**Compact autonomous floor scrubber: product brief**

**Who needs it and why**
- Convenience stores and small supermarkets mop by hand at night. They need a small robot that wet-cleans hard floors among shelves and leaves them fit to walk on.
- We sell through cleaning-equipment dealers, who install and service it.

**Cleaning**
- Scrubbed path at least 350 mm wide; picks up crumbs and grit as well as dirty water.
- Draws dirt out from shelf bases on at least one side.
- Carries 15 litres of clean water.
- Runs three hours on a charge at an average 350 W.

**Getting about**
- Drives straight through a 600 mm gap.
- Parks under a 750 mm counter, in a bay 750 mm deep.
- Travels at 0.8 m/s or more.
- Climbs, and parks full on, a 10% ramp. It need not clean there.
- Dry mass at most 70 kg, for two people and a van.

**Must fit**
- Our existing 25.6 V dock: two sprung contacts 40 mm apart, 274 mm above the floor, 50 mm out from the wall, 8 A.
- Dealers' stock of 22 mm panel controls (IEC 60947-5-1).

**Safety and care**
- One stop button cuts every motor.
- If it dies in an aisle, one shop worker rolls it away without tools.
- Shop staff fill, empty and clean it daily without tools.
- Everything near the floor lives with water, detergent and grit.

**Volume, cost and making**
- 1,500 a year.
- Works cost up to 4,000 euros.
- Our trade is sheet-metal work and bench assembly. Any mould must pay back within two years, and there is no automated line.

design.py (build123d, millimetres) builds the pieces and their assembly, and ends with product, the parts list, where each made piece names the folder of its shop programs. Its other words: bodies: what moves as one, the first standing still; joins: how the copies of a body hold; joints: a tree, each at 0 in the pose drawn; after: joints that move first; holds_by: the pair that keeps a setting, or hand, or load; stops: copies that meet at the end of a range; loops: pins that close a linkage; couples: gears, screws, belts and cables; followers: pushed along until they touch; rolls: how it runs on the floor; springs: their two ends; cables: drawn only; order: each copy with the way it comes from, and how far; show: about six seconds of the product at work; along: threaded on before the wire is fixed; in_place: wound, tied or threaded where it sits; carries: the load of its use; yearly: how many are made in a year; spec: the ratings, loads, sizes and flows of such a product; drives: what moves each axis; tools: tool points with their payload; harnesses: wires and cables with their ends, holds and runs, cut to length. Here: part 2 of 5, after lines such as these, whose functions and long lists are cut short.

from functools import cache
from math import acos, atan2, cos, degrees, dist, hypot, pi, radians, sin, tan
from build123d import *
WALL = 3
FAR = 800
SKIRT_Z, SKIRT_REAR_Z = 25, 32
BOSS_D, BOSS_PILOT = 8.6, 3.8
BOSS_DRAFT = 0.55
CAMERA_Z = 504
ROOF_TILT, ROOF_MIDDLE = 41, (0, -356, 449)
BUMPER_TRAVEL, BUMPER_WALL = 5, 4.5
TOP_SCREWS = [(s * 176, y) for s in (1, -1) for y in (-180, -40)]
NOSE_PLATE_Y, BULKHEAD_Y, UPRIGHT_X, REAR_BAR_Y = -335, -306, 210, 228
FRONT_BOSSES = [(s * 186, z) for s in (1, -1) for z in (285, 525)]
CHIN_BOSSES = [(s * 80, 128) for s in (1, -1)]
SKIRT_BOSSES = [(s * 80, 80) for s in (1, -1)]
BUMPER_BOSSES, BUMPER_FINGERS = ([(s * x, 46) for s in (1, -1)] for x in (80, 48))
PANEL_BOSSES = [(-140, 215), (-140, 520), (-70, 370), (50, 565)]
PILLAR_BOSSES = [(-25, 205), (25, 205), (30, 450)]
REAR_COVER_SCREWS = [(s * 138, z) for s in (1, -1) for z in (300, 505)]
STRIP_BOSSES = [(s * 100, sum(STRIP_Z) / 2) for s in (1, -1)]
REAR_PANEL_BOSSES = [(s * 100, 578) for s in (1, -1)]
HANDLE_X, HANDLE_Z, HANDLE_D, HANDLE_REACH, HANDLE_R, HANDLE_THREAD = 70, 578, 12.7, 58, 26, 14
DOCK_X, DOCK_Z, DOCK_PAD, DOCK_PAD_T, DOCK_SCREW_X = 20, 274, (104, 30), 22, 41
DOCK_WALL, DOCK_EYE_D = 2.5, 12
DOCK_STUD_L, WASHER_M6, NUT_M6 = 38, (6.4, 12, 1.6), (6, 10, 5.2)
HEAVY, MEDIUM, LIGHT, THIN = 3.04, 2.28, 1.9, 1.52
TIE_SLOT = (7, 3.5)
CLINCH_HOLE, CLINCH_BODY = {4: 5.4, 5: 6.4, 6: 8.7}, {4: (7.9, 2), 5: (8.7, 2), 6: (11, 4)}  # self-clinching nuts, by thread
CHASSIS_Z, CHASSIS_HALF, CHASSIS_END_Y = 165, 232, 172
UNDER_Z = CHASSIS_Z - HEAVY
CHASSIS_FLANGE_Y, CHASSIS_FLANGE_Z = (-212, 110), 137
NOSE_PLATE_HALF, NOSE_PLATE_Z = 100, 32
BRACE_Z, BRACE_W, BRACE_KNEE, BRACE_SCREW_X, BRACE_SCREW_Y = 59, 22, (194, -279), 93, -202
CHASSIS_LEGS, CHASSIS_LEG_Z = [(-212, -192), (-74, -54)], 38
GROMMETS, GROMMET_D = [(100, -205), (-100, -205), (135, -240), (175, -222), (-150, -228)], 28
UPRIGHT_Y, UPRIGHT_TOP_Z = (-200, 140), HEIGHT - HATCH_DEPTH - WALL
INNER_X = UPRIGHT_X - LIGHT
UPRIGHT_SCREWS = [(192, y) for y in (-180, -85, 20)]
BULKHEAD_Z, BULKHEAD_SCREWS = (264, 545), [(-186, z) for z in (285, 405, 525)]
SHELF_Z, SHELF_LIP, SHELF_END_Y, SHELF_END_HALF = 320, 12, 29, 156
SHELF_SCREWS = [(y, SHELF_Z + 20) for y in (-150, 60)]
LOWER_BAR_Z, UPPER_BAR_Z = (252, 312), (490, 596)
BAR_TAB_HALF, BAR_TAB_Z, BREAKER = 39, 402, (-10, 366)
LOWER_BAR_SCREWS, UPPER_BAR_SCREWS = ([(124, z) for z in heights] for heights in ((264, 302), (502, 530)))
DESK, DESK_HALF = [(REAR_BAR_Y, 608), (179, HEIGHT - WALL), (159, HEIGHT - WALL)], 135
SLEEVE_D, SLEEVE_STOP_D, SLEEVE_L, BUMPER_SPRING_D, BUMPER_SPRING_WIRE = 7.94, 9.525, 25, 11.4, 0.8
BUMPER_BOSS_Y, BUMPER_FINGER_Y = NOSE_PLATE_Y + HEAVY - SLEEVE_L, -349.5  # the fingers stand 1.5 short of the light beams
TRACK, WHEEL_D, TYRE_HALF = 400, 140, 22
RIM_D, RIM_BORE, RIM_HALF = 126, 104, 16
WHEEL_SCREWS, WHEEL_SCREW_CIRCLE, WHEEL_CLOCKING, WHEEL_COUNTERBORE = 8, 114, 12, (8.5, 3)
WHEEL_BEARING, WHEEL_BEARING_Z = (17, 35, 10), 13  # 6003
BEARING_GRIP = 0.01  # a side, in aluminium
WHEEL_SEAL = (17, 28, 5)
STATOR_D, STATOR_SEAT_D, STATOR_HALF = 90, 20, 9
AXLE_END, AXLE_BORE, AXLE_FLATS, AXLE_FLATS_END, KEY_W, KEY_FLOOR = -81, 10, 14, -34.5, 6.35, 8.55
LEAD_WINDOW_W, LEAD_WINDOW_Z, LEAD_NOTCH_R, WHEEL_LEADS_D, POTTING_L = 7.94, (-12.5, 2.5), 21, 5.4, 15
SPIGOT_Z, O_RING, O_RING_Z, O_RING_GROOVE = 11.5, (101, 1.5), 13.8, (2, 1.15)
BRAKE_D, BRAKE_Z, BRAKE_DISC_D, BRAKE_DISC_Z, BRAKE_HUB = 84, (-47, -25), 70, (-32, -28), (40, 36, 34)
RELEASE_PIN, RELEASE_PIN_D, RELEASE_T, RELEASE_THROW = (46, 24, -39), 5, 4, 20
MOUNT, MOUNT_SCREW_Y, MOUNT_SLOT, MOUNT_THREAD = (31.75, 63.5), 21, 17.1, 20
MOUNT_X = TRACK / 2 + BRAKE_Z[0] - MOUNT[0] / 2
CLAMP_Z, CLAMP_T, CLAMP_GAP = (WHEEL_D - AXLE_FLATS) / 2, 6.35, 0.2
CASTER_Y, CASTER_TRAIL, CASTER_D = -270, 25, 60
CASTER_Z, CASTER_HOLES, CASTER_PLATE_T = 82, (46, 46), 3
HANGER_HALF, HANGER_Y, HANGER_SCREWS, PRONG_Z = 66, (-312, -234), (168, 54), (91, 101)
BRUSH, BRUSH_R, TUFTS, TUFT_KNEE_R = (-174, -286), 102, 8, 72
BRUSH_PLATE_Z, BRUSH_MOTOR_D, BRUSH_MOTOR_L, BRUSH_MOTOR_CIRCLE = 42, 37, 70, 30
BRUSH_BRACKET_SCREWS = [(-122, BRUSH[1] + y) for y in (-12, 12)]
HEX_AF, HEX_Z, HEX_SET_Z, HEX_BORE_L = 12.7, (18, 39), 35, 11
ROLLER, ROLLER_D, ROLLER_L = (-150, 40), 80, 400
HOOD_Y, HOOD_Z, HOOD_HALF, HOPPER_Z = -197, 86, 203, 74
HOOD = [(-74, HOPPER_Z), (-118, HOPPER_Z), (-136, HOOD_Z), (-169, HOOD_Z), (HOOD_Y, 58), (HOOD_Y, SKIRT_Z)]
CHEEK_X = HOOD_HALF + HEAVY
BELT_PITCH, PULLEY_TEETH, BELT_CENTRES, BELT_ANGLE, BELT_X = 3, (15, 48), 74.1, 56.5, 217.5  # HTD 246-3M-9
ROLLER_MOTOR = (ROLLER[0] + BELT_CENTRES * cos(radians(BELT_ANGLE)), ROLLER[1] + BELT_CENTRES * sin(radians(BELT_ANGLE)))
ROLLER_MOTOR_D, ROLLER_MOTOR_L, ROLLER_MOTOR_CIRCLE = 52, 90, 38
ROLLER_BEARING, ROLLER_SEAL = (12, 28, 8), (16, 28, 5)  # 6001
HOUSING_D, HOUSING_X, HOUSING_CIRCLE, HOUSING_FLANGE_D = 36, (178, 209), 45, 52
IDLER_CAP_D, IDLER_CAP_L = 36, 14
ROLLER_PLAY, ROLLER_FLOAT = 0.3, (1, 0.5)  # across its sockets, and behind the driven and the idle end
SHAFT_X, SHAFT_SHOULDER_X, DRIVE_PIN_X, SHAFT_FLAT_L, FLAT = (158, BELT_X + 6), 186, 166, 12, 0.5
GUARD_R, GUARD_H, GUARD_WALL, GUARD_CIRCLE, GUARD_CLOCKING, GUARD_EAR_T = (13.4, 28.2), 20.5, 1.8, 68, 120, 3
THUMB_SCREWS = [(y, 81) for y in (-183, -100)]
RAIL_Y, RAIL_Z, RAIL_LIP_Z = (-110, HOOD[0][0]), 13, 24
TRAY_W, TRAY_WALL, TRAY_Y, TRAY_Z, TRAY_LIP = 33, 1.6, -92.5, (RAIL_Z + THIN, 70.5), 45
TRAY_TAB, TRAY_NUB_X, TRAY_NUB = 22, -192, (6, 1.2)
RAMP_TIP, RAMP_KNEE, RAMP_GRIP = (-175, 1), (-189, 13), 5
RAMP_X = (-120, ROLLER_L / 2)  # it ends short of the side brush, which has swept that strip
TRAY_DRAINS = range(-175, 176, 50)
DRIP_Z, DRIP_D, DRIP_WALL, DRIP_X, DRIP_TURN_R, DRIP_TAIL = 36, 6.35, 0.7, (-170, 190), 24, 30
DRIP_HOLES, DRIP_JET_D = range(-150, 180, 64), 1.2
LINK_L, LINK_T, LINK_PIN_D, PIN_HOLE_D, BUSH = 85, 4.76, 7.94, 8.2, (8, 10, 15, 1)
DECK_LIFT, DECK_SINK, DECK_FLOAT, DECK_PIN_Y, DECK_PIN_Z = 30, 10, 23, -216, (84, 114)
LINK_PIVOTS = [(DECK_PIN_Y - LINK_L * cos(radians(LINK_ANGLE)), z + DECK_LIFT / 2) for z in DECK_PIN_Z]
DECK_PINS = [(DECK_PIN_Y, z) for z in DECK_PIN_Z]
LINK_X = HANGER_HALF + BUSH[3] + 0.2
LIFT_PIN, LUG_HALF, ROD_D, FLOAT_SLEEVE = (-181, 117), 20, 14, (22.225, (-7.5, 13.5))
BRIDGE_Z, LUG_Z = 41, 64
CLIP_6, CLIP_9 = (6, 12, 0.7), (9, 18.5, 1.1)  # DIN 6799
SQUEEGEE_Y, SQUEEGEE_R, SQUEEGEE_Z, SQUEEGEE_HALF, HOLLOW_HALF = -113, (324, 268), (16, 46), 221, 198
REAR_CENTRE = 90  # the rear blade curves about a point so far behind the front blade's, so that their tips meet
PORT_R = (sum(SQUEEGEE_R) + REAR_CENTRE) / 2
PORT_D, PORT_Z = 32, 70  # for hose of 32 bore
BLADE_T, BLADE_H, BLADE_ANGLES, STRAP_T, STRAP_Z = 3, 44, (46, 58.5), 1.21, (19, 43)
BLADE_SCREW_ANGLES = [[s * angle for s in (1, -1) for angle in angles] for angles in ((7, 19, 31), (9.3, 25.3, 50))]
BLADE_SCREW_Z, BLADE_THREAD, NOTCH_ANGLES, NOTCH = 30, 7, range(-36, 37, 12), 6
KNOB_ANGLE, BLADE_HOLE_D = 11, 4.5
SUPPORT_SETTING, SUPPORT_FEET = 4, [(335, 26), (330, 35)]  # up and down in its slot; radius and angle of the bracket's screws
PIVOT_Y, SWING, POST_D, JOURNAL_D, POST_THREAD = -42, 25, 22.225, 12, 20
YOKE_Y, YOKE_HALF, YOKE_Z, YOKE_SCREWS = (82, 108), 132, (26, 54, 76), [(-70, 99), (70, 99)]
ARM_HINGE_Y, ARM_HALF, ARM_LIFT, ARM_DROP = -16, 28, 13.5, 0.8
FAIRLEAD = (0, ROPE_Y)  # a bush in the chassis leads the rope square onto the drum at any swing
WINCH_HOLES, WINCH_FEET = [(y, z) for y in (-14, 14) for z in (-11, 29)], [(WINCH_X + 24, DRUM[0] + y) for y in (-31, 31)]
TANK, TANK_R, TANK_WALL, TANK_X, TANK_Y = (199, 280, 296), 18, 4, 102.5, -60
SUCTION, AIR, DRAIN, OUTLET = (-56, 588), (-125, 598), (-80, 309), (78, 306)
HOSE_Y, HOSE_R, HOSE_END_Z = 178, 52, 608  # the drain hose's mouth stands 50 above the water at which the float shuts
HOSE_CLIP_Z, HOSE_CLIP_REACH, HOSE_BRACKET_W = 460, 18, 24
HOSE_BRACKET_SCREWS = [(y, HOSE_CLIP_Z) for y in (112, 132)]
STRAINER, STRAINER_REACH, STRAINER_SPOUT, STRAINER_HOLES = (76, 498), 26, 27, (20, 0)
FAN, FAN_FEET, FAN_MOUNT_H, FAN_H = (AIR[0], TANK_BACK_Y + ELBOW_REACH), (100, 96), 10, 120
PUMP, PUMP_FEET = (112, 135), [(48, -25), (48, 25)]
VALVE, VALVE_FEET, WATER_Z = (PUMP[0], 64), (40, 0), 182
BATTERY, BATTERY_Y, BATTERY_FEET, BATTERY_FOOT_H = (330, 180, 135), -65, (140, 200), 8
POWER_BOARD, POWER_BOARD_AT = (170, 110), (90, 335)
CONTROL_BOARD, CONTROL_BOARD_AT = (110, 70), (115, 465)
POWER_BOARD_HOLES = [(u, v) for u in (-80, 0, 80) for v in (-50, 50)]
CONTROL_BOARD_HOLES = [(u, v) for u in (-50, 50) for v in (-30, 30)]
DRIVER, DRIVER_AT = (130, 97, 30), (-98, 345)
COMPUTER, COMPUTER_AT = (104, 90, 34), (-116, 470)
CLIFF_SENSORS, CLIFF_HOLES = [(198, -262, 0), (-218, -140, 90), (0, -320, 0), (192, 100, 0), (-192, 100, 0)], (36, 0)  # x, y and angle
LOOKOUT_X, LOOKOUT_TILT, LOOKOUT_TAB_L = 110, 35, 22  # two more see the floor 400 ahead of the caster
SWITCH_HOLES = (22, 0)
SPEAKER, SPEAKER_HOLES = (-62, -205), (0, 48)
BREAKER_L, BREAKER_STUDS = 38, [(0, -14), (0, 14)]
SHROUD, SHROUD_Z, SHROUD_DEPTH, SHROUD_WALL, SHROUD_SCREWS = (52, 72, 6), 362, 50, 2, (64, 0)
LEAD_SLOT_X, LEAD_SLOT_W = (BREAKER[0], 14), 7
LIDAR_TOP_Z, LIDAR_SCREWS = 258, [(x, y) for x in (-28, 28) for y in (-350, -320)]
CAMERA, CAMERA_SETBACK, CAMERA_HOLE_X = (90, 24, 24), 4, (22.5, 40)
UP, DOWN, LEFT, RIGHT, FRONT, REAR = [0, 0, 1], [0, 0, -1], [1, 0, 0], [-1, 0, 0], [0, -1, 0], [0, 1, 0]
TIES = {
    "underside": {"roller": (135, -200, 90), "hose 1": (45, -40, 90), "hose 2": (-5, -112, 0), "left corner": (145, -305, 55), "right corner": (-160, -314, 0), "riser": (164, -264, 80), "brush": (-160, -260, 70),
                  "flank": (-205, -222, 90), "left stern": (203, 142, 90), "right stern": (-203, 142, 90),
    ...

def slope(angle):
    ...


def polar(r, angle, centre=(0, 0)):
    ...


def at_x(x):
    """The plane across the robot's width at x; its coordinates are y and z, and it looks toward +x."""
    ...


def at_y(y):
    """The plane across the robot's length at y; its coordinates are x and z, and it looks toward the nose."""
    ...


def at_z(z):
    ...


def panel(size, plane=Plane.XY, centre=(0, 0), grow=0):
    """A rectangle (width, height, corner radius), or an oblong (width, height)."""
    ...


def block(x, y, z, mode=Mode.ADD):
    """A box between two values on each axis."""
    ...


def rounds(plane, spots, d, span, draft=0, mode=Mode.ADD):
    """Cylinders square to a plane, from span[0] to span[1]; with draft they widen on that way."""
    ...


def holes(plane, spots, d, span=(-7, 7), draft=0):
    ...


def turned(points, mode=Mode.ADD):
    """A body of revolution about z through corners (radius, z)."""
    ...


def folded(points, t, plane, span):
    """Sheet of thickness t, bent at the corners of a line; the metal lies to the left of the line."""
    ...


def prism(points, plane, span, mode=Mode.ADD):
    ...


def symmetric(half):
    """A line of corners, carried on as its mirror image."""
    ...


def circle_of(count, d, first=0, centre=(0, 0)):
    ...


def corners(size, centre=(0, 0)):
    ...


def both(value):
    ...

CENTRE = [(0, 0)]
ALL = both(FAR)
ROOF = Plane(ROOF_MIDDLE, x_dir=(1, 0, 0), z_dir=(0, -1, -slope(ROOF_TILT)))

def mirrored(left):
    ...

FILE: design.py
# ======================================================================== Frame
HANGER_HOLES = corners(HANGER_SCREWS, (0, sum(HANGER_Y) / 2))
MOUNT_HOLES = corners((2 * MOUNT_X, 2 * MOUNT_SCREW_Y))
UPRIGHT_FEET = [(s * x, y) for s in (1, -1) for x, y in UPRIGHT_SCREWS]
BATTERY_HOLES = corners(BATTERY_FEET, (0, BATTERY_Y))
ACTUATOR_HOLES = corners((50, 0), (0, LIFT_PIN[0]))
PUMP_HOLES = [(PUMP[0] + x, PUMP[1] + y) for x, y in PUMP_FEET]
CLIFF_SCREWS = [spot for x, y, angle in CLIFF_SENSORS for spot in circle_of(2, CLIFF_HOLES[0], angle, (x, y))]
LOOKOUT_ROOT = (BULKHEAD_Y, BULKHEAD_Z[0] - 6)
LOOKOUTS = [Plane((x, *polar(LOOKOUT_TAB_L - 7, LOOKOUT_TILT - 90, LOOKOUT_ROOT)), x_dir=RIGHT, z_dir=(0, *polar(1, 180 + LOOKOUT_TILT))) for x in both(-LOOKOUT_X)]
SWITCH_SCREWS = [spot for finger in BUMPER_FINGERS for spot in corners(SWITCH_HOLES, finger)]
BOARD_POSTS = [(x + u, z + v) for (x, z), spots in ((POWER_BOARD_AT, POWER_BOARD_HOLES), (CONTROL_BOARD_AT, CONTROL_BOARD_HOLES)) for u, v in spots]
CAMERA_TAB = ROOF.offset(-CAMERA_SETBACK - CAMERA[2])
# Each face that cables lie on, and the side that they lie on
TIE_FACES = {
    "underside": ("Chassis", at_z(UNDER_Z), DOWN), "floor": ("Chassis", at_z(CHASSIS_Z), UP), "nose plate": ("Chassis", at_y(NOSE_PLATE_Y + HEAVY), REAR),
    "bulkhead": ("Bulkhead", at_y(BULKHEAD_Y + LIGHT), REAR), "bulkhead front": ("Bulkhead", at_y(BULKHEAD_Y), FRONT),
    "left flange": ("Bulkhead", at_x(INNER_X - LIGHT), RIGHT), "right flange": ("Bulkhead", at_x(LIGHT - INNER_X), LEFT),
    "left upright": ("Left upright", at_x(INNER_X), RIGHT), "right upright": ("Right upright", at_x(-INNER_X), LEFT),
    "lower bar": ("Lower bar", at_y(REAR_BAR_Y - LIGHT), FRONT), "upper bar": ("Upper bar", at_y(REAR_BAR_Y - HEAVY), FRONT),
}


def tie_bridges(piece):
    """Two slots for each of a piece's cable ties."""
    places = [plane.location * Pos(u, v) * Rot(0, 0, angle) for face, (name, plane, _) in TIE_FACES.items() if name == piece for u, v, angle in TIES[face].values()]
    with Locations(places), Locations([(0, side) for side in both(TIE_SLOT[1])]):
        Box(*TIE_SLOT, 8, mode=Mode.SUBTRACT)


def case_holes(size, centre=(0, 0)):
    return corners((size[0] + 11, size[1] - 24), centre)


def make_chassis():
    """A pan with side flanges, legs for the doors' magnets, and a nose plate that carries the bumper."""
    top, nose = at_z(CHASSIS_Z), at_y(NOSE_PLATE_Y)
    (front, rear), edge, neck = CHASSIS_FLANGE_Y, CHASSIS_HALF - 10, NOSE_PLATE_Y + 9
    with BuildPart() as part:
        folded(symmetric([(CHASSIS_HALF, CHASSIS_LEG_Z), (CHASSIS_HALF, CHASSIS_Z)]), HEAVY, Plane.XZ, (-rear, -front))
        for start, end in ((CHASSIS_LEGS[0][1], CHASSIS_LEGS[1][0]), (CHASSIS_LEGS[1][1], rear + 20)):
            prism([(start, 0), (end, 0), (end, CHASSIS_FLANGE_Z, 8), (start, CHASSIS_FLANGE_Z, 8)], Plane.YZ, ALL, Mode.SUBTRACT)
        prism(symmetric([(175, neck, 20), (edge, -279, 20), (edge, 150, 20), (edge - 22, CHASSIS_END_Y, 20)]), top, (-HEAVY, 0))
        folded([(neck + 5, CHASSIS_Z), (NOSE_PLATE_Y, CHASSIS_Z), (NOSE_PLATE_Y, NOSE_PLATE_Z)], HEAVY, Plane.YZ, both(NOSE_PLATE_HALF))
        holes(nose, CHIN_BOSSES + SKIRT_BOSSES, 5.5)
        holes(nose, BUMPER_BOSSES[:1], PIN_HOLE_D)
        extrude(panel((PIN_HOLE_D + 1.2, PIN_HOLE_D), nose, BUMPER_BOSSES[1]), -HEAVY, mode=Mode.SUBTRACT)  # oblong, for the bumper's shrinkage
        holes(nose, BUMPER_FINGERS, 11)
        holes(nose, SWITCH_SCREWS, 3)
        holes(nose, [(x, BRACE_Z) for x in both(BRACE_SCREW_X)], 4.5)
        holes(Plane.YZ, [(BRACE_SCREW_Y, BRACE_Z)], 4.5, ALL)
        holes(top, MOUNT_HOLES, 9)
        holes(top, [(0, PIVOT_Y)], 10.5)
        holes(top, HANGER_HOLES, 6.6)
        holes(top, BRUSH_BRACKET_SCREWS, 4.5)
        holes(top, BATTERY_HOLES, CLINCH_HOLE[6])
        holes(top, UPRIGHT_FEET + ACTUATOR_HOLES + WINCH_FEET + YOKE_SCREWS + corners(FAN_FEET, FAN), CLINCH_HOLE[5])
        holes(top, PUMP_HOLES + corners(VALVE_FEET, VALVE), CLINCH_HOLE[4])
        holes(top, CLIFF_SCREWS + corners(SPEAKER_HOLES, SPEAKER), 3)
        holes(top, [(0, LIFT_PIN[0]), VALVE], 18)
        holes(top, [SPEAKER] + circle_of(6, 22, centre=SPEAKER), 7)
        holes(top, GROMMETS, GROMMET_D)
        holes(top, [FAIRLEAD], BUSH[1])
        tie_bridges("Chassis")
    return part.part


def make_corner_brace():
    """It ties the nose plate to a leg of the chassis, and backs skirt and bumper at the corner."""
    side, back = CHASSIS_HALF - HEAVY, NOSE_PLATE_Y + HEAVY
    with BuildPart() as part:
        folded([(BRACE_SCREW_X - 7, back), (BRACE_KNEE[0], back), (side, BRACE_KNEE[1]), (side, BRACE_SCREW_Y + 8)], HEAVY, Plane.XY, both(BRACE_W / 2))
        holes(at_y(back), [(BRACE_SCREW_X, 0)], 4)
        holes(at_x(side), [(BRACE_SCREW_Y, 0)], 4)
    return part.part


@cache
def upright():
    """What both uprights share, on the left."""
    (front, rear), web = UPRIGHT_Y, at_x(UPRIGHT_X)
    with BuildPart() as part:
        folded([(182, CHASSIS_Z), (UPRIGHT_X, CHASSIS_Z), (UPRIGHT_X, UPRIGHT_TOP_Z), (168, UPRIGHT_TOP_Z)], LIGHT, Plane.XZ, (-rear, -front))
        prism([(36, 0), (FAR, 0), (FAR, CHASSIS_Z + 60), (90, CHASSIS_Z + 60, 10), (36, CHASSIS_Z + 14, 5)], Plane.YZ, ALL, Mode.SUBTRACT)
        prism([(-24, 600, 10), (FAR, 600), (FAR, FAR), (-24, FAR)], Plane.YZ, ALL, Mode.SUBTRACT)
        extrude(panel((130, 90, 15), web, (-70, 445)), -LIGHT, mode=Mode.SUBTRACT)
        holes(web, PANEL_BOSSES + PILLAR_BOSSES, 5.5)
        holes(web, BULKHEAD_SCREWS + LOWER_BAR_SCREWS, 4.5)
        holes(web, SHELF_SCREWS + UPPER_BAR_SCREWS, CLINCH_HOLE[4])
        holes(at_z(CHASSIS_Z), UPRIGHT_SCREWS, 5.5)
        holes(at_z(UPRIGHT_TOP_Z), TOP_SCREWS, CLINCH_HOLE[4])
    return part.part


def make_upright_left():
    with BuildPart() as part:
        add(upright())
        tie_bridges("Left upright")
    return part.part


def make_upright_right():
    with BuildPart() as part:
        add(mirrored(upright()))
        holes(at_x(-UPRIGHT_X), HOSE_BRACKET_SCREWS, 4.5)
        tie_bridges("Right upright")
    return part.part


def make_hose_bracket():
    """It holds the drain hose's clip in the open, facing the service door."""
    face = HOSE_Y - HOSE_CLIP_REACH
    with BuildPart() as part:
        folded([(DRAIN[0] + 10, face), (-INNER_X, face), (-INNER_X, HOSE_BRACKET_SCREWS[0][0] - 8)], HEAVY, at_z(HOSE_CLIP_Z), both(HOSE_BRACKET_W / 2))
        holes(at_x(-INNER_X), HOSE_BRACKET_SCREWS, 4)
        holes(at_y(face), [(DRAIN[0], HOSE_CLIP_Z)], 4.5)
    return part.part


def make_bulkhead():
    """It carries the boards behind, the cameras in front and the lidar beneath."""
    web, (low, high) = at_y(BULKHEAD_Y), BULKHEAD_Z
    tip = CAMERA_TAB.from_local_coords((0, CAMERA[1] / 2))
    root = tip.Z - (BULKHEAD_Y - tip.Y) / slope(ROOF_TILT)
    with BuildPart() as part:
        folded(symmetric([(-INNER_X, -174), (-INNER_X, BULKHEAD_Y)]), LIGHT, Plane.XY, BULKHEAD_Z)
        folded([(BULKHEAD_Y, low + 5), (BULKHEAD_Y, LIDAR_TOP_Z + LIGHT), (-358, LIDAR_TOP_Z + LIGHT)], LIGHT, Plane.YZ, both(40))
        extrude(panel((70, 70, 1), web, (0, root + 30)), -LIGHT, mode=Mode.SUBTRACT)
        folded([(tip.Y, tip.Z), (BULKHEAD_Y, root), (BULKHEAD_Y, root - 8)], LIGHT, Plane.YZ, both(32))
        holes(CAMERA_TAB, [(x, 0) for x in both(CAMERA_HOLE_X[0])], 3.4)
        for lookout in LOOKOUTS:
            folded([(BULKHEAD_Y, low + 5), LOOKOUT_ROOT, polar(LOOKOUT_TAB_L, LOOKOUT_TILT - 90, LOOKOUT_ROOT)], LIGHT, at_x(lookout.origin.X), both(23))
            holes(lookout, corners(CLIFF_HOLES), 3)
        extrude(panel((18, 11, 2), CAMERA_TAB), -LIGHT, mode=Mode.SUBTRACT)
        extrude(panel((44, 40, 5), web, (0, CAMERA_Z - 4)), -LIGHT, mode=Mode.SUBTRACT)
        holes(web, [(x, CAMERA_Z) for x in both(CAMERA_HOLE_X[1])], 3.4)
        holes(at_z(LIDAR_TOP_Z), LIDAR_SCREWS, 3.4)
        holes(web, FRONT_BOSSES, 5.5)
        holes(web, BOARD_POSTS, 4.2)
        holes(web, case_holes(DRIVER, DRIVER_AT) + case_holes(COMPUTER, COMPUTER_AT), CLINCH_HOLE[4])
        holes(Plane.YZ, BULKHEAD_SCREWS, CLINCH_HOLE[4], ALL)
        tie_bridges("Bulkhead")
    return part.part


def make_shelf():
    """A tray that the two tanks nest in; their sumps hang behind its turned-down edge."""
    floor, (front, rear), half = SHELF_Z - LIGHT, (TANK_Y + y for y in both(TANK[1] / 2 + LIGHT + 0.8)), INNER_X - 8
    with BuildPart() as part:
        folded(symmetric([(-INNER_X, SHELF_Z + 30), (-INNER_X, floor)]), LIGHT, Plane.XZ, (-72, 166))
        folded([(front, SHELF_Z + SHELF_LIP), (front, floor), (rear, floor), (rear, SHELF_Z + SHELF_LIP)], LIGHT, Plane.YZ, both(half))
        block(both(SHELF_END_HALF + 4), (SHELF_END_Y - 8, FAR), ALL, Mode.SUBTRACT)
        folded([(SHELF_END_Y, SHELF_Z - 18), (SHELF_END_Y, SHELF_Z), (SHELF_END_Y - 10, SHELF_Z)], LIGHT, Plane.YZ, both(SHELF_END_HALF))
        holes(Plane.YZ, SHELF_SCREWS, 4.5, ALL)
    return part.part


def rear_bar(t, span):
    folded(symmetric([(INNER_X, 112), (INNER_X, REAR_BAR_Y - 56), (INNER_X - 56, REAR_BAR_Y)]), t, Plane.XY, span)
    holes(at_y(REAR_BAR_Y), REAR_COVER_SCREWS, CLINCH_HOLE[4])

def make_lower_bar():
    """Its tab carries the main breaker under its cover; the drain hose is laid out through its notch."""
    web, top, (x, z) = at_y(REAR_BAR_Y), LOWER_BAR_Z[1], DRAIN
    with BuildPart() as part:
        rear_bar(LIGHT, LOWER_BAR_Z)
        prism(symmetric([(BAR_TAB_HALF, top), (BAR_TAB_HALF, BAR_TAB_Z, 8)]), web, (0, LIGHT))
        prism([(x - 20, top), (x - 16, z - 14, 10), (x + 16, z - 14, 10), (x + 20, top)], web, (0, LIGHT), Mode.SUBTRACT)
        holes(web, [BREAKER], 12.5)
        holes(web, corners(SHROUD_SCREWS, (0, SHROUD_Z)), 3.9)
        holes(Plane.YZ, LOWER_BAR_SCREWS, CLINCH_HOLE[4], ALL)
        extrude(panel((2 * DOCK_X + 26, 26), at_y(REAR_BAR_Y), (0, DOCK_Z)), LIGHT, mode=Mode.SUBTRACT)
        holes(at_y(REAR_BAR_Y), [(x, DOCK_Z) for x in both(DOCK_SCREW_X)], 5.5)
        tie_bridges("Lower bar")
    return part.part


def shroud_body(inset):
    """The terminal cover, filled in, with one degree of draft."""
    with BuildPart() as part:
        extrude(panel(SHROUD, grow=-inset), SHROUD_DEPTH - inset, taper=1)
        fillet(part.edges().group_by(Axis.Z)[-1], SHROUD_WALL + 1 - inset)
    return part.part


def make_terminal_cover():
    """It shuts the breaker and its terminals in against the tab, z = 0. The leads leave downward, by two slots that no finger passes."""
    lead, bottom = BREAKER_L + 4.5, at_y(-SHROUD[1] / 2)
    with BuildPart() as part:
        add(shroud_body(0))
        extrude(panel((SHROUD_SCREWS[0] + 12, 12)), SHROUD_WALL, taper=1)
        rounds(Plane.XY, corners(SHROUD_SCREWS), 7, (12, 0), 1)
        add(shroud_body(SHROUD_WALL), mode=Mode.SUBTRACT)
        holes(Plane.XY, corners(SHROUD_SCREWS), 2.8, (0, 12), -BOSS_DRAFT)
        for x in LEAD_SLOT_X:
            prism(symmetric([(LEAD_SLOT_W / 2 + 0.8, 0), (LEAD_SLOT_W / 2, lead + LEAD_SLOT_W / 2, 3)]), Plane(bottom.location * Pos(x, 0)), both(4), Mode.SUBTRACT)
    return part.part


def make_upper_bar():
    """It carries the handle and the strainer, and props the top cover behind the stop button."""
    with BuildPart() as part:
        rear_bar(HEAVY, UPPER_BAR_Z)
        folded([(REAR_BAR_Y, UPPER_BAR_Z[1]), *DESK], HEAVY, Plane.YZ, both(DESK_HALF))
        holes(Plane.YZ, UPPER_BAR_SCREWS, 4.5, ALL)
        holes(at_y(REAR_BAR_Y), STRIP_BOSSES + REAR_PANEL_BOSSES, 5.5)
        holes(at_y(REAR_BAR_Y), [(x, HANDLE_Z) for x in both(HANDLE_X)], 6.6)
        holes(at_y(REAR_BAR_Y), corners(STRAINER_HOLES, STRAINER), 4.5)
        tie_bridges("Upper bar")
    return part.part


def make_handle():
    with BuildPart() as part:
        with BuildLine():
            FilletPolyline(symmetric([(-HANDLE_X, 0), (-HANDLE_X, HANDLE_REACH)]), radius=HANDLE_R)
        with BuildSketch(Plane.XZ), Locations((-HANDLE_X, 0)):
            Circle(HANDLE_D / 2)
        sweep()
        holes(Plane.XZ, [(x, 0) for x in both(HANDLE_X)], 6, (-HANDLE_THREAD, 0))
        holes(Plane.XZ, [(x, 0) for x in both(HANDLE_X)], 5, (-HANDLE_THREAD - 2.1, 0))
    return part.part


def make_dock_carrier():
    with BuildPart() as part:
        extrude(panel(DOCK_PAD), DOCK_PAD_T, taper=1)
        extrude(panel(DOCK_PAD, grow=-DOCK_WALL), DOCK_PAD_T - DOCK_WALL, taper=1, mode=Mode.SUBTRACT)
        rounds(Plane.XY, [(x, 0) for x in both(DOCK_X)], 11.5, (0, DOCK_PAD_T - 2), BOSS_DRAFT)
        rounds(Plane.XY, [(x, 0) for x in both(DOCK_SCREW_X)], BOSS_D, (0, DOCK_PAD_T - 2), BOSS_DRAFT)
        holes(Plane.XY, [(x, 0) for x in both(DOCK_X)], 6.6, (0, DOCK_PAD_T), -BOSS_DRAFT)
        holes(Plane.XY, [(x, 0) for x in both(DOCK_SCREW_X)], BOSS_PILOT, (0, DOCK_PAD_T - DOCK_WALL), -BOSS_DRAFT)
        holes(at_z(DOCK_PAD_T), CENTRE, DOCK_EYE_D + 0.4)
    return part.part


def make_dock_contact():
    with BuildPart() as part:
        turned([(0, -DOCK_STUD_L), (2.3, -DOCK_STUD_L), (3, 0.7 - DOCK_STUD_L), (3, 0), (10, 0), (10, 3), (9, 4), (0, 4)])
    return part.part


def make_bumper_sleeve():
    """It slides in the nose plate until its shoulder meets it."""
    r, stop, shoulder = SLEEVE_D / 2, SLEEVE_STOP_D / 2, HEAVY + BUMPER_TRAVEL
    with BuildPart() as part:
        turned([(2.6, 0), (r - 0.3, 0), (r, 0.3), (r, shoulder), (stop, shoulder), (stop, SLEEVE_L - 0.3), (stop - 0.3, SLEEVE_L), (2.6, SLEEVE_L)])
    return part.part


def ring(bore, d, height):
    with BuildPart() as part:
        rounds(Plane.XY, CENTRE, d, (0, height))
        holes(Plane.XY, CENTRE, bore, (0, height))
    return part.part


def make_bumper_spring():
    return ring(BUMPER_SPRING_D - 2 * BUMPER_SPRING_WIRE, BUMPER_SPRING_D, NOSE_PLATE_Y - BUMPER_BOSS_Y)


def make_caster_hanger():
    """It carries the caster and the pivots of the deck's links; two prongs prop the nose plate."""
    with BuildPart() as part:
        folded(symmetric([(-96, UNDER_Z - HEAVY), (-HANGER_HALF, UNDER_Z - HEAVY), (-HANGER_HALF, CASTER_Z)]), HEAVY, Plane.XZ, (-HANGER_Y[1], -HANGER_Y[0]))
        for s in (1, -1):
            block((s * HANGER_HALF, s * (HANGER_HALF - HEAVY)), (NOSE_PLATE_Y + HEAVY + 0.1, HANGER_Y[0]), PRONG_Z)
        holes(at_z(UNDER_Z), HANGER_HOLES, CLINCH_HOLE[6])
        holes(at_z(CASTER_Z), corners(CASTER_HOLES, (0, CASTER_Y)), CLINCH_HOLE[6])
        holes(Plane.YZ, LINK_PIVOTS, PIN_HOLE_D, ALL)
    return part.part


# ======================================================================== Hub motors
WHEEL_HOLES = circle_of(WHEEL_SCREWS, WHEEL_SCREW_CIRCLE, WHEEL_CLOCKING)


def make_tyre():
    with BuildPart() as part:
        turned([(RIM_D / 2, -TYRE_HALF), (WHEEL_D / 2, -TYRE_HALF, 5), (WHEEL_D / 2, TYRE_HALF, 5), (RIM_D / 2, TYRE_HALF)])
    return part.part


def make_wheel_rim():
    with BuildPart() as part:
        add(ring(RIM_BORE, RIM_D, 2 * RIM_HALF).moved(Pos(0, 0, -RIM_HALF)))
        chamfer(part.edges().filter_by(GeomType.CIRCLE), 0.5)
        holes(Plane.XY, WHEEL_HOLES, 4.5, both(RIM_HALF))
    return part.part


def wheel_cover(middle):
    """A side cover with its bearing seat, and a spigot that is grooved for an O-ring; middle closes the section at the axis."""
    spigot, r, seat, z = RIM_BORE / 2 - 0.02, RIM_D / 2 - 0.5, WHEEL_BEARING[1] / 2 - BEARING_GRIP, WHEEL_BEARING_Z
    (near, far), root = (O_RING_Z + half for half in both(O_RING_GROOVE[0] / 2)), spigot - O_RING_GROOVE[1]
    turned([(seat, z + WHEEL_BEARING[2]), (seat, z + 0.5), (seat + 0.5, z), (46, z), (47.5, SPIGOT_Z), (spigot - 0.4, SPIGOT_Z), (spigot, SPIGOT_Z + 0.4), (spigot, near), (root, near), (root, far), (spigot, far),
            (spigot, RIM_HALF), (r, RIM_HALF), (r, TYRE_HALF - 1), (r - 1, TYRE_HALF), (50, TYRE_HALF), (48, TYRE_HALF + 2), *middle])


def make_outer_cover():
    with BuildPart() as part:
        wheel_cover([(39, TYRE_HALF + 2), (36, 27), (0, 27), (0, 24.5), (14, 24.5), (14, WHEEL_BEARING_Z + WHEEL_BEARING[2])])
        holes(at_z(TYRE_HALF), WHEEL_HOLES, 4.5)
        holes(at_z(TYRE_HALF), WHEEL_HOLES, WHEEL_COUNTERBORE[0], both(WHEEL_COUNTERBORE[1]))
    return part.part


def make_inner_cover():
    """Its hub holds the lip seal, and turns the brake's disc by two flats"""
    seal, (d, flats, end) = WHEEL_SEAL[1] / 2, BRAKE_HUB
    with BuildPart() as part:
        wheel_cover([(d / 2, TYRE_HALF + 2), (d / 2, end - 0.8), (d / 2 - 0.8, end), (seal + 0.5, end), (seal, end - 0.5), (seal, WHEEL_BEARING_Z + WHEEL_BEARING[2])])
        for s in (1, -1):
            block(ALL, (s * flats / 2, s * d), (-BRAKE_DISC_Z[1] - 1, end), Mode.SUBTRACT)
        holes(at_z(TYRE_HALF), WHEEL_HOLES, 4)
    return part.part


def make_axle():
    """Its journals are a sliding fit, g6. The keyway lies below; the window above lets the stator's leads into the bore"""
    r, seat, z, bore, end = WHEEL_BEARING[0] / 2, STATOR_SEAT_D / 2, WHEEL_BEARING_Z, AXLE_BORE / 2, WHEEL_BEARING_Z + WHEEL_BEARING[2]
    near, far = LEAD_WINDOW_Z
    with BuildPart() as part:
        turned([(0, far + 1 + bore * slope(20)), (bore, far + 1), (bore, AXLE_END), (r - 0.8, AXLE_END), (r, AXLE_END + 0.8), (r, -z), (seat + 1, -z), (seat + 1, -STATOR_HALF), (seat, -STATOR_HALF),
                (seat, z - 0.7), (seat - 0.5, z - 0.2), (r, z - 0.2), (r, end - 0.8), (r - 0.8, end), (0, end)])  # the outer bearing floats by 0.2
        for s in (1, -1):
            block(both(r), (s * AXLE_FLATS / 2, s * r), (AXLE_END, AXLE_FLATS_END), Mode.SUBTRACT)
        block(both(KEY_W / 2), (-KEY_FLOOR, -20), (-STATOR_HALF, z), Mode.SUBTRACT)
        holes(Plane.XZ, [(0, -STATOR_HALF)], KEY_W, (KEY_FLOOR, 20))
        with BuildSketch(Plane.XZ), Locations((0, (near + far) / 2)):
            SlotOverall(far - near, LEAD_WINDOW_W, rotation=90)
        extrude(amount=-20, mode=Mode.SUBTRACT)
    return part.part


def make_stator():
    """Frameless, 24 slots, with its Hall and encoder board; the leads come out in a notch of its hub"""
    with BuildPart() as part:
        rounds(Plane.XY, CENTRE, STATOR_D, both(STATOR_HALF))
        with PolarLocations(35, 24):
            Box(14, 6, 2 * STATOR_HALF + 5)
        with PolarLocations(STATOR_D / 2, 24, 7.5):
            Box(5, 2, 2 * STATOR_HALF, mode=Mode.SUBTRACT)
        add(ring(30, 54, 1.6).moved(Pos(0, 0, -STATOR_HALF - 1.6)))
        turned([(0, -STATOR_HALF), (STATOR_SEAT_D / 2 + 0.5, -STATOR_HALF), (STATOR_SEAT_D / 2, 0.5 - STATOR_HALF), (STATOR_SEAT_D / 2, STATOR_HALF), (0, STATOR_HALF)], Mode.SUBTRACT)
        block(both(KEY_W / 2 - 0.03), (-KEY_FLOOR - 0.1, -STATOR_SEAT_D / 2 - 1), both(STATOR_HALF))
        block(both(LEAD_WINDOW_W / 2), (0, LEAD_NOTCH_R), (-STATOR_HALF, LEAD_WINDOW_Z[1]), Mode.SUBTRACT)
    return part.part


def make_magnet_ring():
    """The rotor: 20 magnets in a steel sleeve"""
    with BuildPart() as part:
        add(ring(STATOR_D + 1.2, RIM_BORE - 0.06, 22).moved(Pos(0, 0, -11)))
        with PolarLocations(STATOR_D / 2, 20):
            Box(6, 1.5, 22, mode=Mode.SUBTRACT)
    return part.part


def flatted_hole(d, flats, span):
    with BuildSketch(at_z(span[0])) as sketch:
        Circle(d / 2)
        Rectangle(d, flats, mode=Mode.INTERSECT)
    extrude(sketch.sketch, span[1] - span[0], mode=Mode.SUBTRACT)


def make_wheel_brake():
    """Springs grip its disc unless its coil is fed. It sits on the axle's flats, between their shoulders and the mount"""
    (back, face), (x, y, z) = BRAKE_Z, RELEASE_PIN
    with BuildPart() as part:
        turned([(0, back), (BRAKE_D / 2, back, 2), (BRAKE_D / 2, face, 2), (0, face)])
        extrude(panel((2 * x + 12, 12), at_y(y), (0, z)), RELEASE_T / 2 + 4, both=True)  # a fork on each side takes the hand lever, for a left or a right wheel
        for s in (1, -1):
            block((s * (x - 7), s * FAR), [y + half for half in both(RELEASE_T / 2 + 0.05)], BRAKE_Z, Mode.SUBTRACT)
        rounds(at_y(y), [(u, z) for u in both(x)], RELEASE_PIN_D, both(RELEASE_T))
        holes(Plane.XY, CENTRE, BRAKE_HUB[0] + 1, (AXLE_FLATS_END, face))
        holes(Plane.XY, CENTRE, BRAKE_DISC_D + 1, (BRAKE_DISC_Z[0] - 0.1, BRAKE_DISC_Z[1] + 0.1))
        flatted_hole(WHEEL_BEARING[0] + 0.06, AXLE_FLATS + 0.06, BRAKE_Z)
    return part.part


def make_brake_lever():
    """The brake's hand release, reached under the rear cover. Pulled outward past centre, it holds the brake off without power, and its switch opens the coil's circuit"""
    with BuildPart() as part:
        prism([(-6, -6, 5), (6, -6, 5), (5, 60, 8), (44, 90, 4), (37, 99, 4), (-5, 66, 12)], Plane.XY, both(RELEASE_T / 2))
        holes(Plane.XY, CENTRE, RELEASE_PIN_D + 0.06)
    return part.part


def make_brake_disc():
    with BuildPart() as part:
        rounds(Plane.XY, CENTRE, BRAKE_DISC_D, BRAKE_DISC_Z)
        flatted_hole(BRAKE_HUB[0] + 0.08, BRAKE_HUB[1] + 0.08, BRAKE_DISC_Z)
    return part.part


def make_wheel_mount():
    height = UNDER_Z - CLAMP_Z - CLAMP_GAP
    with BuildPart() as part:
        block(both(MOUNT[0] / 2), both(MOUNT[1] / 2), (0, height))
        block(ALL, both(MOUNT_SLOT / 2), (0, AXLE_FLATS - CLAMP_GAP), Mode.SUBTRACT)
        for z in (0, height):
            holes(at_z(z), corners((0, 2 * MOUNT_SCREW_Y)), 8, both(MOUNT_THREAD))
            holes(at_z(z), corners((0, 2 * MOUNT_SCREW_Y)), 6.8, both(MOUNT_THREAD + 4))
    return part.part


def make_axle_beam():
    """It presses both axles' flats into their mounts, and steadies the squeegee's post just above its knuckle"""
    inner, outer, half = MOUNT_X - 18, MOUNT_X + 15, MOUNT[1] / 2 + 1
    with BuildPart() as part:
        prism(symmetric([(30, PIVOT_Y - 21, 20), (inner, -half, 20), (outer, -half, 6), (outer, half, 6), (inner, half, 8), (inner - 20, 0, 20), (30, PIVOT_Y + 21, 20)]), Plane.XY, (-CLAMP_T, 0))
        holes(Plane.XY, MOUNT_HOLES, 9)
        holes(Plane.XY, [(0, PIVOT_Y)], POST_D + 0.2)
    return part.part


# ======================================================================== Side brush
BRUSH_MOTOR_HOLES = circle_of(3, BRUSH_MOTOR_CIRCLE, 180)


def make_brush_bracket():
    x, y = BRUSH
    with BuildPart() as part:
        folded([(x - 23, BRUSH_PLATE_Z), (x + 32, BRUSH_PLATE_Z), (x + 32, UNDER_Z - HEAVY), (x + 62, UNDER_Z - HEAVY)], HEAVY, at_y(y), both(22))
        holes(at_z(UNDER_Z), BRUSH_BRACKET_SCREWS, CLINCH_HOLE[4])
        holes(at_z(BRUSH_PLATE_Z), [BRUSH], 12.3)
        holes(Plane((x, y, BRUSH_PLATE_Z)), BRUSH_MOTOR_HOLES, 3.4)
    return part.part


def make_brush_driver():
    """The hexagon that the side brush sits on"""
    with BuildPart() as part:
        with BuildSketch(at_z(HEX_Z[0])):
            RegularPolygon(HEX_AF / 2, 6, major_radius=False)
        extrude(amount=HEX_Z[1] - HEX_Z[0])
        turned([(0, HEX_Z[0]), (2, HEX_Z[0]), (2, HEX_Z[1] - HEX_BORE_L - slope(31)), (3, HEX_Z[1] - HEX_BORE_L), (3, HEX_Z[1]), (0, HEX_Z[1])], Mode.SUBTRACT)
        holes(Plane.XZ, [(0, HEX_SET_Z)], 3, (-10, 0))
    return part.part


def make_side_brush():
    """Its tufts are bent flat by the floor; left free, their tips would reach 11 below it."""
    root, knee, tip = Vector(22, 0, 23), Vector(TUFT_KNEE_R, 0, 3.9), Vector(BRUSH_R - 1, 0, 4.2)
    with BuildPart() as part:
        turned([(0, HEX_Z[0] - 4), (30, HEX_Z[0] - 4, 2), (32, 26, 3), (14, 31), (0, 31)])
        with PolarLocations(0, TUFTS, -7):
            for start, end, radii in ((root, knee, (2.8, 3.7)), (knee, tip, (3.6, 4.2))):
                with Locations(Plane((start + end) / 2, z_dir=end - start)):
                    Cone(*radii, (end - start).length)
            with Locations(knee):
                Sphere(knee.Z)
        with BuildSketch(at_z(HEX_Z[0])):
            RegularPolygon(HEX_AF / 2 + 0.1, 6, major_radius=False)
        extrude(amount=20, mode=Mode.SUBTRACT)
        holes(at_z(HEX_Z[0]), CENTRE, 4.5)
    return part.part


# ======================================================================== Brush deck
HOUSING_HOLES = circle_of(3, HOUSING_CIRCLE, 90)
ROLLER_MOTOR_HOLES = circle_of(4, ROLLER_MOTOR_CIRCLE, BELT_ANGLE)
GUARD_SCREWS = circle_of(2, GUARD_CIRCLE, BELT_ANGLE + GUARD_CLOCKING, ROLLER)
TRAY_HALF = HOOD_HALF - 1
PULLEY_D = [teeth * BELT_PITCH / pi - 0.76 for teeth in PULLEY_TEETH]
PULLEY_HUB_D, PULLEY_SCREW_Z = 18, -8.5


def make_deck_hood():
    """The roller turns against the travel: the hood leads the litter up its front and over its top, and drops it into the tray."""
    with BuildPart() as part:
        folded(HOOD, THIN, Plane.YZ, both(HOOD_HALF))
        holes(at_y(HOOD_Y), [(x, DRIP_Z) for x in DRIP_HOLES], 4.5)
    return part.part


def make_tray_rail():
    """The channel that the tray slides in; its holes let the water out, and one catches the tray's nub."""
    front, rear = RAIL_Y
    with BuildPart() as part:
        folded([(front, RAIL_LIP_Z), (front, RAIL_Z), (rear, RAIL_Z), (rear, HOPPER_Z - THIN)], THIN, Plane.YZ, both(HOOD_HALF))
        holes(at_z(RAIL_Z), [(x, TRAY_Y) for x in (TRAY_NUB_X, *TRAY_DRAINS)], TRAY_NUB[0] + 1)
    return part.part


def ramp_section():
    """A rubber profile on the hood's front edge, which leads up what the roller throws forward. Its lip trails: litter, joints and the floor under a worn roller fold it back."""
    front, back, top, heel, (y, z) = HOOD_Y + 0.15, HOOD_Y + THIN - 0.15, SKIRT_Z + RAMP_GRIP, SKIRT_Z - 2, RAMP_KNEE
    return [RAMP_TIP, (RAMP_TIP[0] + 2.5, RAMP_TIP[1]), (y + 1.3, z + 1.2), (back + 1.3, heel), (back + 1.3, top), (back, top), (back, SKIRT_Z),
            (front, SKIRT_Z), (front, top), (front - 1.3, top), (front - 1.3, heel), RAMP_KNEE]


def make_ramp():
    with BuildPart() as part:
        prism(ramp_section(), Plane.YZ, RAMP_X)
    return part.part


def make_drive_cheek():
    """The motor's screws stand in slots, to tension the belt."""
    y, z = ROLLER_MOTOR
    with BuildPart() as part:
        prism([(HOOD_Y - 3, SKIRT_Z - 1, 3), (ROLLER[0] - 22, RAIL_Z, 10), (HOOD[0][0], RAIL_Z, 3), (HOOD[0][0], HOPPER_Z + 6, 10), (y + 25, z + 26, 18), (y - 22, z + 26, 15), (y - 44, HOOD_Z + 4, 10),
               (HOOD[3][0] - 2, HOOD_Z + 4, 10), (HOOD_Y - 3, HOOD[4][1] + 3, 10)], Plane.XY, (0, HEAVY))
        holes(Plane.XY, [ROLLER], HOUSING_D + 0.2)
        holes(Plane((*ROLLER, 0)), HOUSING_HOLES, 3)
        holes(Plane.XY, GUARD_SCREWS, 3)
        holes(Plane.XY, [ROLLER_MOTOR], 22)
        with BuildSketch(Plane((y, z, 0))), Locations(ROLLER_MOTOR_HOLES):
            SlotOverall(6, 4.5, rotation=BELT_ANGLE)
        extrude(amount=HEAVY, mode=Mode.SUBTRACT)
    return part.part


def make_open_cheek():
    """It stands above the hood, so that roller and tray slide out beneath it."""
    with BuildPart() as part:
        prism([*[(y, z - THIN) for y, z in HOOD[4::-1]], (HOOD[0][0], 88, 6), (-122, 96, 10), (HOOD_Y, 96, 6)], Plane.XY, (0, HEAVY))
        holes(Plane.XY, THUMB_SCREWS, CLINCH_HOLE[4])
    return part.part


def make_idler_plate():
    """It comes straight out through the right brush door; the tray slides out beneath its ear while it stays on."""
    front, waist, rear, ear, top = HOOD_Y + 6.5, RAIL_Y[0] - 3, THUMB_SCREWS[1][0] + 10, HOPPER_Z - 1, THUMB_SCREWS[1][1] + 6
    with BuildPart() as part:
        prism([(front, 34, 8), (ROLLER[0] - 22, 14, 10), (ROLLER[0] + 20, 14, 10), (waist, 34, 8), (waist, ear, 3), (rear, ear, 5), (rear, top, 5), (front, top, 5)], Plane.XY, (0, HEAVY))
        holes(Plane.XY, THUMB_SCREWS, 4.5)
        holes(Plane.XY, [ROLLER], 6.3)
    return part.part


def make_deck_bridge():
    with BuildPart() as part:
        folded(symmetric([(HANGER_HALF, DECK_PIN_Y - 12), (HANGER_HALF, HOOD_Y)]), HEAVY, Plane.XY, (BRIDGE_Z, DECK_PIN_Z[1] + 12))
        prism([(DECK_PIN_Y - 12, BRIDGE_Z), (DECK_PIN_Y, BRIDGE_Z), (DECK_PIN_Y - 12, DECK_PIN_Z[0] - 14)], Plane.YZ, ALL, Mode.SUBTRACT)
        holes(Plane.YZ, DECK_PINS, PIN_HOLE_D, ALL)
    return part.part


def make_lift_lug():
    """Its level slots give the lift pin room for the swing of the links. Its legs stand on the hood, and brace the bridge."""
    y, z = LIFT_PIN
    with BuildPart() as part:
        folded(symmetric([(-LUG_HALF, y + 13), (-LUG_HALF, HOOD_Y)]), LIGHT, Plane.XY, (LUG_Z, z + 9))
        prism(HOOD, Plane.YZ, ALL, Mode.SUBTRACT)
        extrude(panel((13, PIN_HOLE_D), Plane.YZ, (y + 0.5, z)), LUG_HALF, both=True, mode=Mode.SUBTRACT)
    return part.part


def make_float_sleeve():
    """It slides on the actuator's rod, and carries the lift pin along the rod's long eye."""
    d, (low, high) = FLOAT_SLEEVE
    r, bore = d / 2, ROD_D / 2 + 0.05
    with BuildPart() as part:
        turned([(bore + 0.5, low), (r - 0.5, low), (r, low + 0.5), (r, high - 0.5), (r - 0.5, high), (bore + 0.5, high), (bore, high - 0.5), (bore, low + 0.5)])
        holes(Plane.YZ, CENTRE, 8, ALL)
    return part.part


def make_drip_bar():
    (right, left), turn = DRIP_X, 2 * DRIP_TURN_R
    with BuildPart() as part:
        with BuildLine():
            Line((left, 0), (right, 0))
            ThreePointArc((right, 0), (right - DRIP_TURN_R, DRIP_TURN_R), (right, turn))
            Line((right, turn), (right + DRIP_TAIL, turn))
        with BuildSketch(at_x(left)):
            Circle(DRIP_D / 2)
            Circle(DRIP_D / 2 - DRIP_WALL, mode=Mode.SUBTRACT)
        sweep()
        holes(Plane.XY, [(x, 0) for x in DRIP_HOLES], DRIP_JET_D, (-DRIP_D, 0))
    return part.part


def make_bearing_housing():
    (inner, outer), r, flange, seat, width = HOUSING_X, HOUSING_D / 2, HOUSING_FLANGE_D / 2, ROLLER_BEARING[1] / 2 - BEARING_GRIP, ROLLER_BEARING[2]
    section = [(seat + 0.5, inner), (r - 0.8, inner), (r, inner + 0.8), (r, CHEEK_X), (flange, CHEEK_X), (flange, outer - 0.5), (flange - 0.5, outer), (seat + 0.5, outer), (seat, outer - 0.5),
               (seat, outer - width), (seat - 2, outer - width), (seat - 2, SHAFT_SHOULDER_X + width), (seat, SHAFT_SHOULDER_X + width), (seat, inner + 0.5)]
    with BuildPart() as part:
        turned([(radius, x - outer) for radius, x in section])
        holes(Plane.XY, HOUSING_HOLES, 3.4)
    return part.part


def make_drive_shaft():
    """Its journal is a sliding fit, g6: it goes through both bearings by hand, and the pulley keeps it in."""
    (inner, outer), r, collar = [x - SHAFT_SHOULDER_X for x in SHAFT_X], ROLLER_BEARING[0] / 2, ROLLER_SEAL[0] / 2
    with BuildPart() as part:
        turned([(0, inner), (collar - 1, inner), (collar, inner + 1), (collar, -0.5), (collar - 0.5, 0), (r, 0), (r, outer - 0.8), (r - 0.8, outer), (0, outer)])
        block(both(r), (r - FLAT, r), (outer - SHAFT_FLAT_L, outer), Mode.SUBTRACT)
        holes(Plane.XZ, [(0, DRIVE_PIN_X - SHAFT_SHOULDER_X)], 4, both(10))
    return part.part


def make_idler_stub():
    shoulder, r = CHEEK_X - ROLLER_L / 2, ROLLER_BEARING[0] / 2
    end = shoulder + ROLLER_BEARING[2]
    with BuildPart() as part:
        turned([(3, 0), (7.5, 0), (8, 0.5), (8, shoulder), (r, shoulder), (r, end - 0.6), (r - 0.6, end), (3, end)])
    return part.part


def make_idler_cap():
    """It is pressed over the idler's bearing, and its tapered nose finds the roller's socket."""
    r, seat, width = IDLER_CAP_D / 2, ROLLER_BEARING[1] / 2 - 0.02, ROLLER_BEARING[2]
    with BuildPart() as part:
        turned([(seat + 0.5, 0), (r - 0.5, 0), (r, 0.5), (r, IDLER_CAP_L - 5), (r - 3, IDLER_CAP_L), (0, IDLER_CAP_L), (0, width + 1), (seat - 2, width + 1), (seat - 2, width), (seat, width), (seat, 0.5)])
    return part.part


def make_roller_brush():
    """Twelve rows of bristles on a core; the driven end has a socket for the shaft and its cross pin. Both sockets have play and a lead-in."""
    half, mouth = ROLLER_L / 2, HOUSING_X[0] - 2
    with BuildPart() as part:
        with BuildSketch():
            Circle(25)
            with PolarLocations(ROLLER_D / 2 - 9, 12):
                Rectangle(20, 8)
            Circle(ROLLER_D / 2, mode=Mode.INTERSECT)
        extrude(amount=half, both=True)
        holes(Plane.XY, CENTRE, HOUSING_D + 4, (mouth, half))
        holes(Plane.XY, CENTRE, ROLLER_SEAL[0] + ROLLER_PLAY, (SHAFT_X[0] - ROLLER_FLOAT[0], half))
        holes(at_z(mouth), CENTRE, ROLLER_SEAL[0], (-4, 0), 45)
        prism(symmetric([(2.2, DRIVE_PIN_X - 4), (2.2, mouth - 5), (7, mouth)]), Plane.XZ, both(16), Mode.SUBTRACT)
        holes(at_z(-half), CENTRE, IDLER_CAP_D + ROLLER_PLAY, (0, IDLER_CAP_L + ROLLER_FLOAT[1]))
        holes(at_z(-half), CENTRE, IDLER_CAP_D, (2, 0), 45)
    return part.part


def make_debris_tray():
    """A drawer that is filled from above: it holds 0.5 litres to the lip that faces the roller, and holes let the water out. Its tab lifts its nub out of the rail, and pulls it."""
    size, depth = (2 * TRAY_HALF, TRAY_W, 8), TRAY_Z[1] - TRAY_Z[0]
    with BuildPart() as part:
        extrude(panel(size), -depth, taper=1)
        fillet(part.edges().group_by(Axis.Z)[0], 2)
        extrude(panel((TRAY_TAB + 8, 20, 5), centre=(4 - TRAY_HALF - TRAY_TAB / 2, 0)), -2.5, taper=1)
        holes(Plane.XY, [(-TRAY_HALF - TRAY_TAB / 2, 0)], 12, (0, -2.5), 2)
        extrude(panel(size, grow=-TRAY_WALL), TRAY_WALL - depth, taper=1, mode=Mode.SUBTRACT)
        prism(symmetric([(TRAY_HALF - 13, TRAY_LIP - depth, 4), (TRAY_HALF - 10, 1)]), Plane.XZ, (0, 20), Mode.SUBTRACT)
        holes(at_z(-depth), [(x, 0) for x in TRAY_DRAINS], 3, (0, 3), 2)
        rounds(at_z(-depth), [(TRAY_NUB_X, 0)], TRAY_NUB[0], (0, -TRAY_NUB[1]), -20)
    return part.part


def make_link():
    with BuildPart() as part:
        extrude(panel((LINK_L + 20, 20), centre=(LINK_L / 2, 0)), LINK_T)
        holes(Plane.XY, [(0, 0), (LINK_L, 0)], BUSH[1])
    return part.part


def clip_pin(half):
    """A pin with a groove for a DIN 6799 clip on each side, half from its middle."""
    r, root, width = LINK_PIN_D / 2, CLIP_6[0] / 2, 0.8
    with BuildPart() as part:
        turned([(radius, z) for z, radius in symmetric([(half + 3.5, 0), (half + 3.5, r - 0.7), (half + 2.8, r), (half + width, r), (half + width, root), (half, root), (half, r)])])
    return part.part


LINK_CLIP_X, LIFT_CLIP_X, ARM_CLIP_X = LINK_X + LINK_T + 0.1, LUG_HALF + 0.4, ARM_HALF + 0.1


def make_link_pin():
    return clip_pin(LINK_CLIP_X)


def make_lift_pin():
    return clip_pin(LIFT_CLIP_X)


def make_arm_pin():
    return clip_pin(ARM_CLIP_X)


def pulley(teeth, d, bore, hub, screw_z=0):
    with BuildPart() as part:
        rounds(Plane.XY, CENTRE, d, both(6))
        holes(Plane.XY, circle_of(teeth, d - 0.5), 1.9, both(5))
        for hub_d, span in hub:
            rounds(Plane.XY, CENTRE, hub_d, span)
        holes(Plane.XY, CENTRE, bore, both(20))
        holes(Plane.XZ, [(0, screw_z)], 3, (-d, 0))
    return part.part


def make_motor_pulley():
    return pulley(PULLEY_TEETH[0], PULLEY_D[0], 6, [(PULLEY_HUB_D, (-11.5, -5)), (PULLEY_HUB_D, (5, 6))], PULLEY_SCREW_Z)


def make_roller_pulley():
    return pulley(PULLEY_TEETH[1], PULLEY_D[1], ROLLER_BEARING[0], [(16, (HOUSING_X[1] - BELT_X, 0))])

def round_pulleys(radii):
    """The face inside two arcs, about the motor and about the roller, and their tangents."""
    wrap = degrees(acos((radii[1] - radii[0]) / BELT_CENTRES))
    small, large = ([polar(r, angle, (x, 0)) for angle in (wrap, middle, -wrap)] for r, x, middle in zip(radii, (BELT_CENTRES, 0), (0, 180)))
    with BuildSketch() as sketch:
        with BuildLine():
            ThreePointArc(small)
            ThreePointArc(large)
            Line(small[0], large[0])
            Line(small[2], large[2])
        make_face()
    return sketch.face()


def guard_body(inset):
    """The belt guard, filled in, with one degree of draft."""
    with BuildPart() as part:
        loft([Pos(0, 0, z) * round_pulleys([r - inset - z * slope(1) for r in GUARD_R]) for z in (0, GUARD_H - inset)], ruled=True)
    return part.part


def make_belt():
    """Its back, without the teeth"""
    with BuildPart() as part:
        for back, mode in ((1.3, Mode.ADD), (0, Mode.SUBTRACT)):
            extrude(round_pulleys([d / 2 + back for d in PULLEY_D]), 4.5, both=True, mode=mode)
    return part.part


def make_belt_guard():
    """It keeps fingers and grit out of the belt."""
    with BuildPart() as part:
        add(guard_body(0))
        extrude(panel((GUARD_CIRCLE + 10, 10), Plane.XY.rotated((0, 0, GUARD_CLOCKING))), GUARD_EAR_T, taper=1)
        add(guard_body(GUARD_WALL), mode=Mode.SUBTRACT)
        holes(Plane.XY, circle_of(2, GUARD_CIRCLE, GUARD_CLOCKING), 3.4, (0, GUARD_EAR_T), 1)
    return part.part


# ======================================================================== Squeegee, about the centre of its curve
KNOBS = [polar(PORT_R, 90 + angle) for angle in both(KNOB_ANGLE)]
SUPPORT_SCREWS = [polar(r, 90 + s * angle) for s in (-1, 1) for r, angle in SUPPORT_FEET]
BLADE_R = (SQUEEGEE_R[0] - BLADE_T, SQUEEGEE_R[1])
STRAP_R = (BLADE_R[0] - STRAP_T, BLADE_R[1] + BLADE_T)


def radial(angle, rear=0):
    """The upright plane that looks outward from the centre of the front blade, or of the rear one."""
    return Plane((0, rear * REAR_CENTRE, 0), x_dir=(*polar(1, 180 + angle), 0), z_dir=(*polar(1, 90 + angle), 0))


def squeegee_channel(wall, half, top):
    """The crescent between the blades, filled in, with one degree of draft."""
    (front, rear), low = SQUEEGEE_R, SQUEEGEE_Z[0]
    with BuildPart() as part:
        rounds(Plane.XY, [(0, REAR_CENTRE)], 2 * (rear - wall + 0.25), (low, top), -1)
        holes(Plane.XY, CENTRE, 2 * (front + wall - 0.25), (low, top), 1)
        prism(symmetric([(half, low), (half - (top - low) * slope(1), top)]), Plane.XZ, (-FAR, 0), Mode.INTERSECT)
        chamfer(part.edges().group_by(Axis.Z)[-1].filter_by(GeomType.CIRCLE), 0.7)
    return part.part


def make_squeegee_body(drilled=True):
    """The blades' screws go into ribs and into its solid horns, and the port reaches down to the rim, where the air is fast enough to lift the water."""
    low, top = SQUEEGEE_Z
    with BuildPart() as hollow:
        add(squeegee_channel(WALL, HOLLOW_HALF, top - WALL))
        prism(symmetric([(PORT_D / 2 + 0.5, low), (PORT_D / 2 + 1, top)]), Plane.XZ, ALL, Mode.SUBTRACT)
        for angle in BLADE_SCREW_ANGLES[0]:
            prism(symmetric([(4.4, top), (4, BLADE_SCREW_Z - 4, 3.5)]), radial(angle), (SQUEEGEE_R[0], FAR), Mode.SUBTRACT)
        rounds(Plane.XY, KNOBS, 10, (top - 11, top), 3, Mode.SUBTRACT)
        rounds(Plane.XY, SUPPORT_SCREWS, 8, (top - 9, top), 3, Mode.SUBTRACT)
    with BuildPart() as part:
        add(squeegee_channel(0, SQUEEGEE_HALF, top))
        add(hollow.part, mode=Mode.SUBTRACT)
        rounds(Plane.XY, [(0, PORT_R)], PORT_D, (top - 2, PORT_Z), -1)
        holes(Plane.XY, [(0, PORT_R)], PORT_D - 4.5, (low, PORT_Z), -1.5)
        if drilled:
            holes(Plane.XY, KNOBS, 6, (top - 11, top))
            holes(Plane.XY, SUPPORT_SCREWS, 4, (top - 9, top))
            for rear, (r, inward) in enumerate(zip(SQUEEGEE_R, (1, -1))):
                for angle in BLADE_SCREW_ANGLES[rear]:
                    holes(radial(angle, rear), [(0, BLADE_SCREW_Z)], 4, (r - inward, r + inward * (BLADE_THREAD + 1.4)))
                    holes(radial(angle, rear), [(0, BLADE_SCREW_Z)], 3.3, (r, r + inward * (BLADE_THREAD + 3.4)))
    return part.part
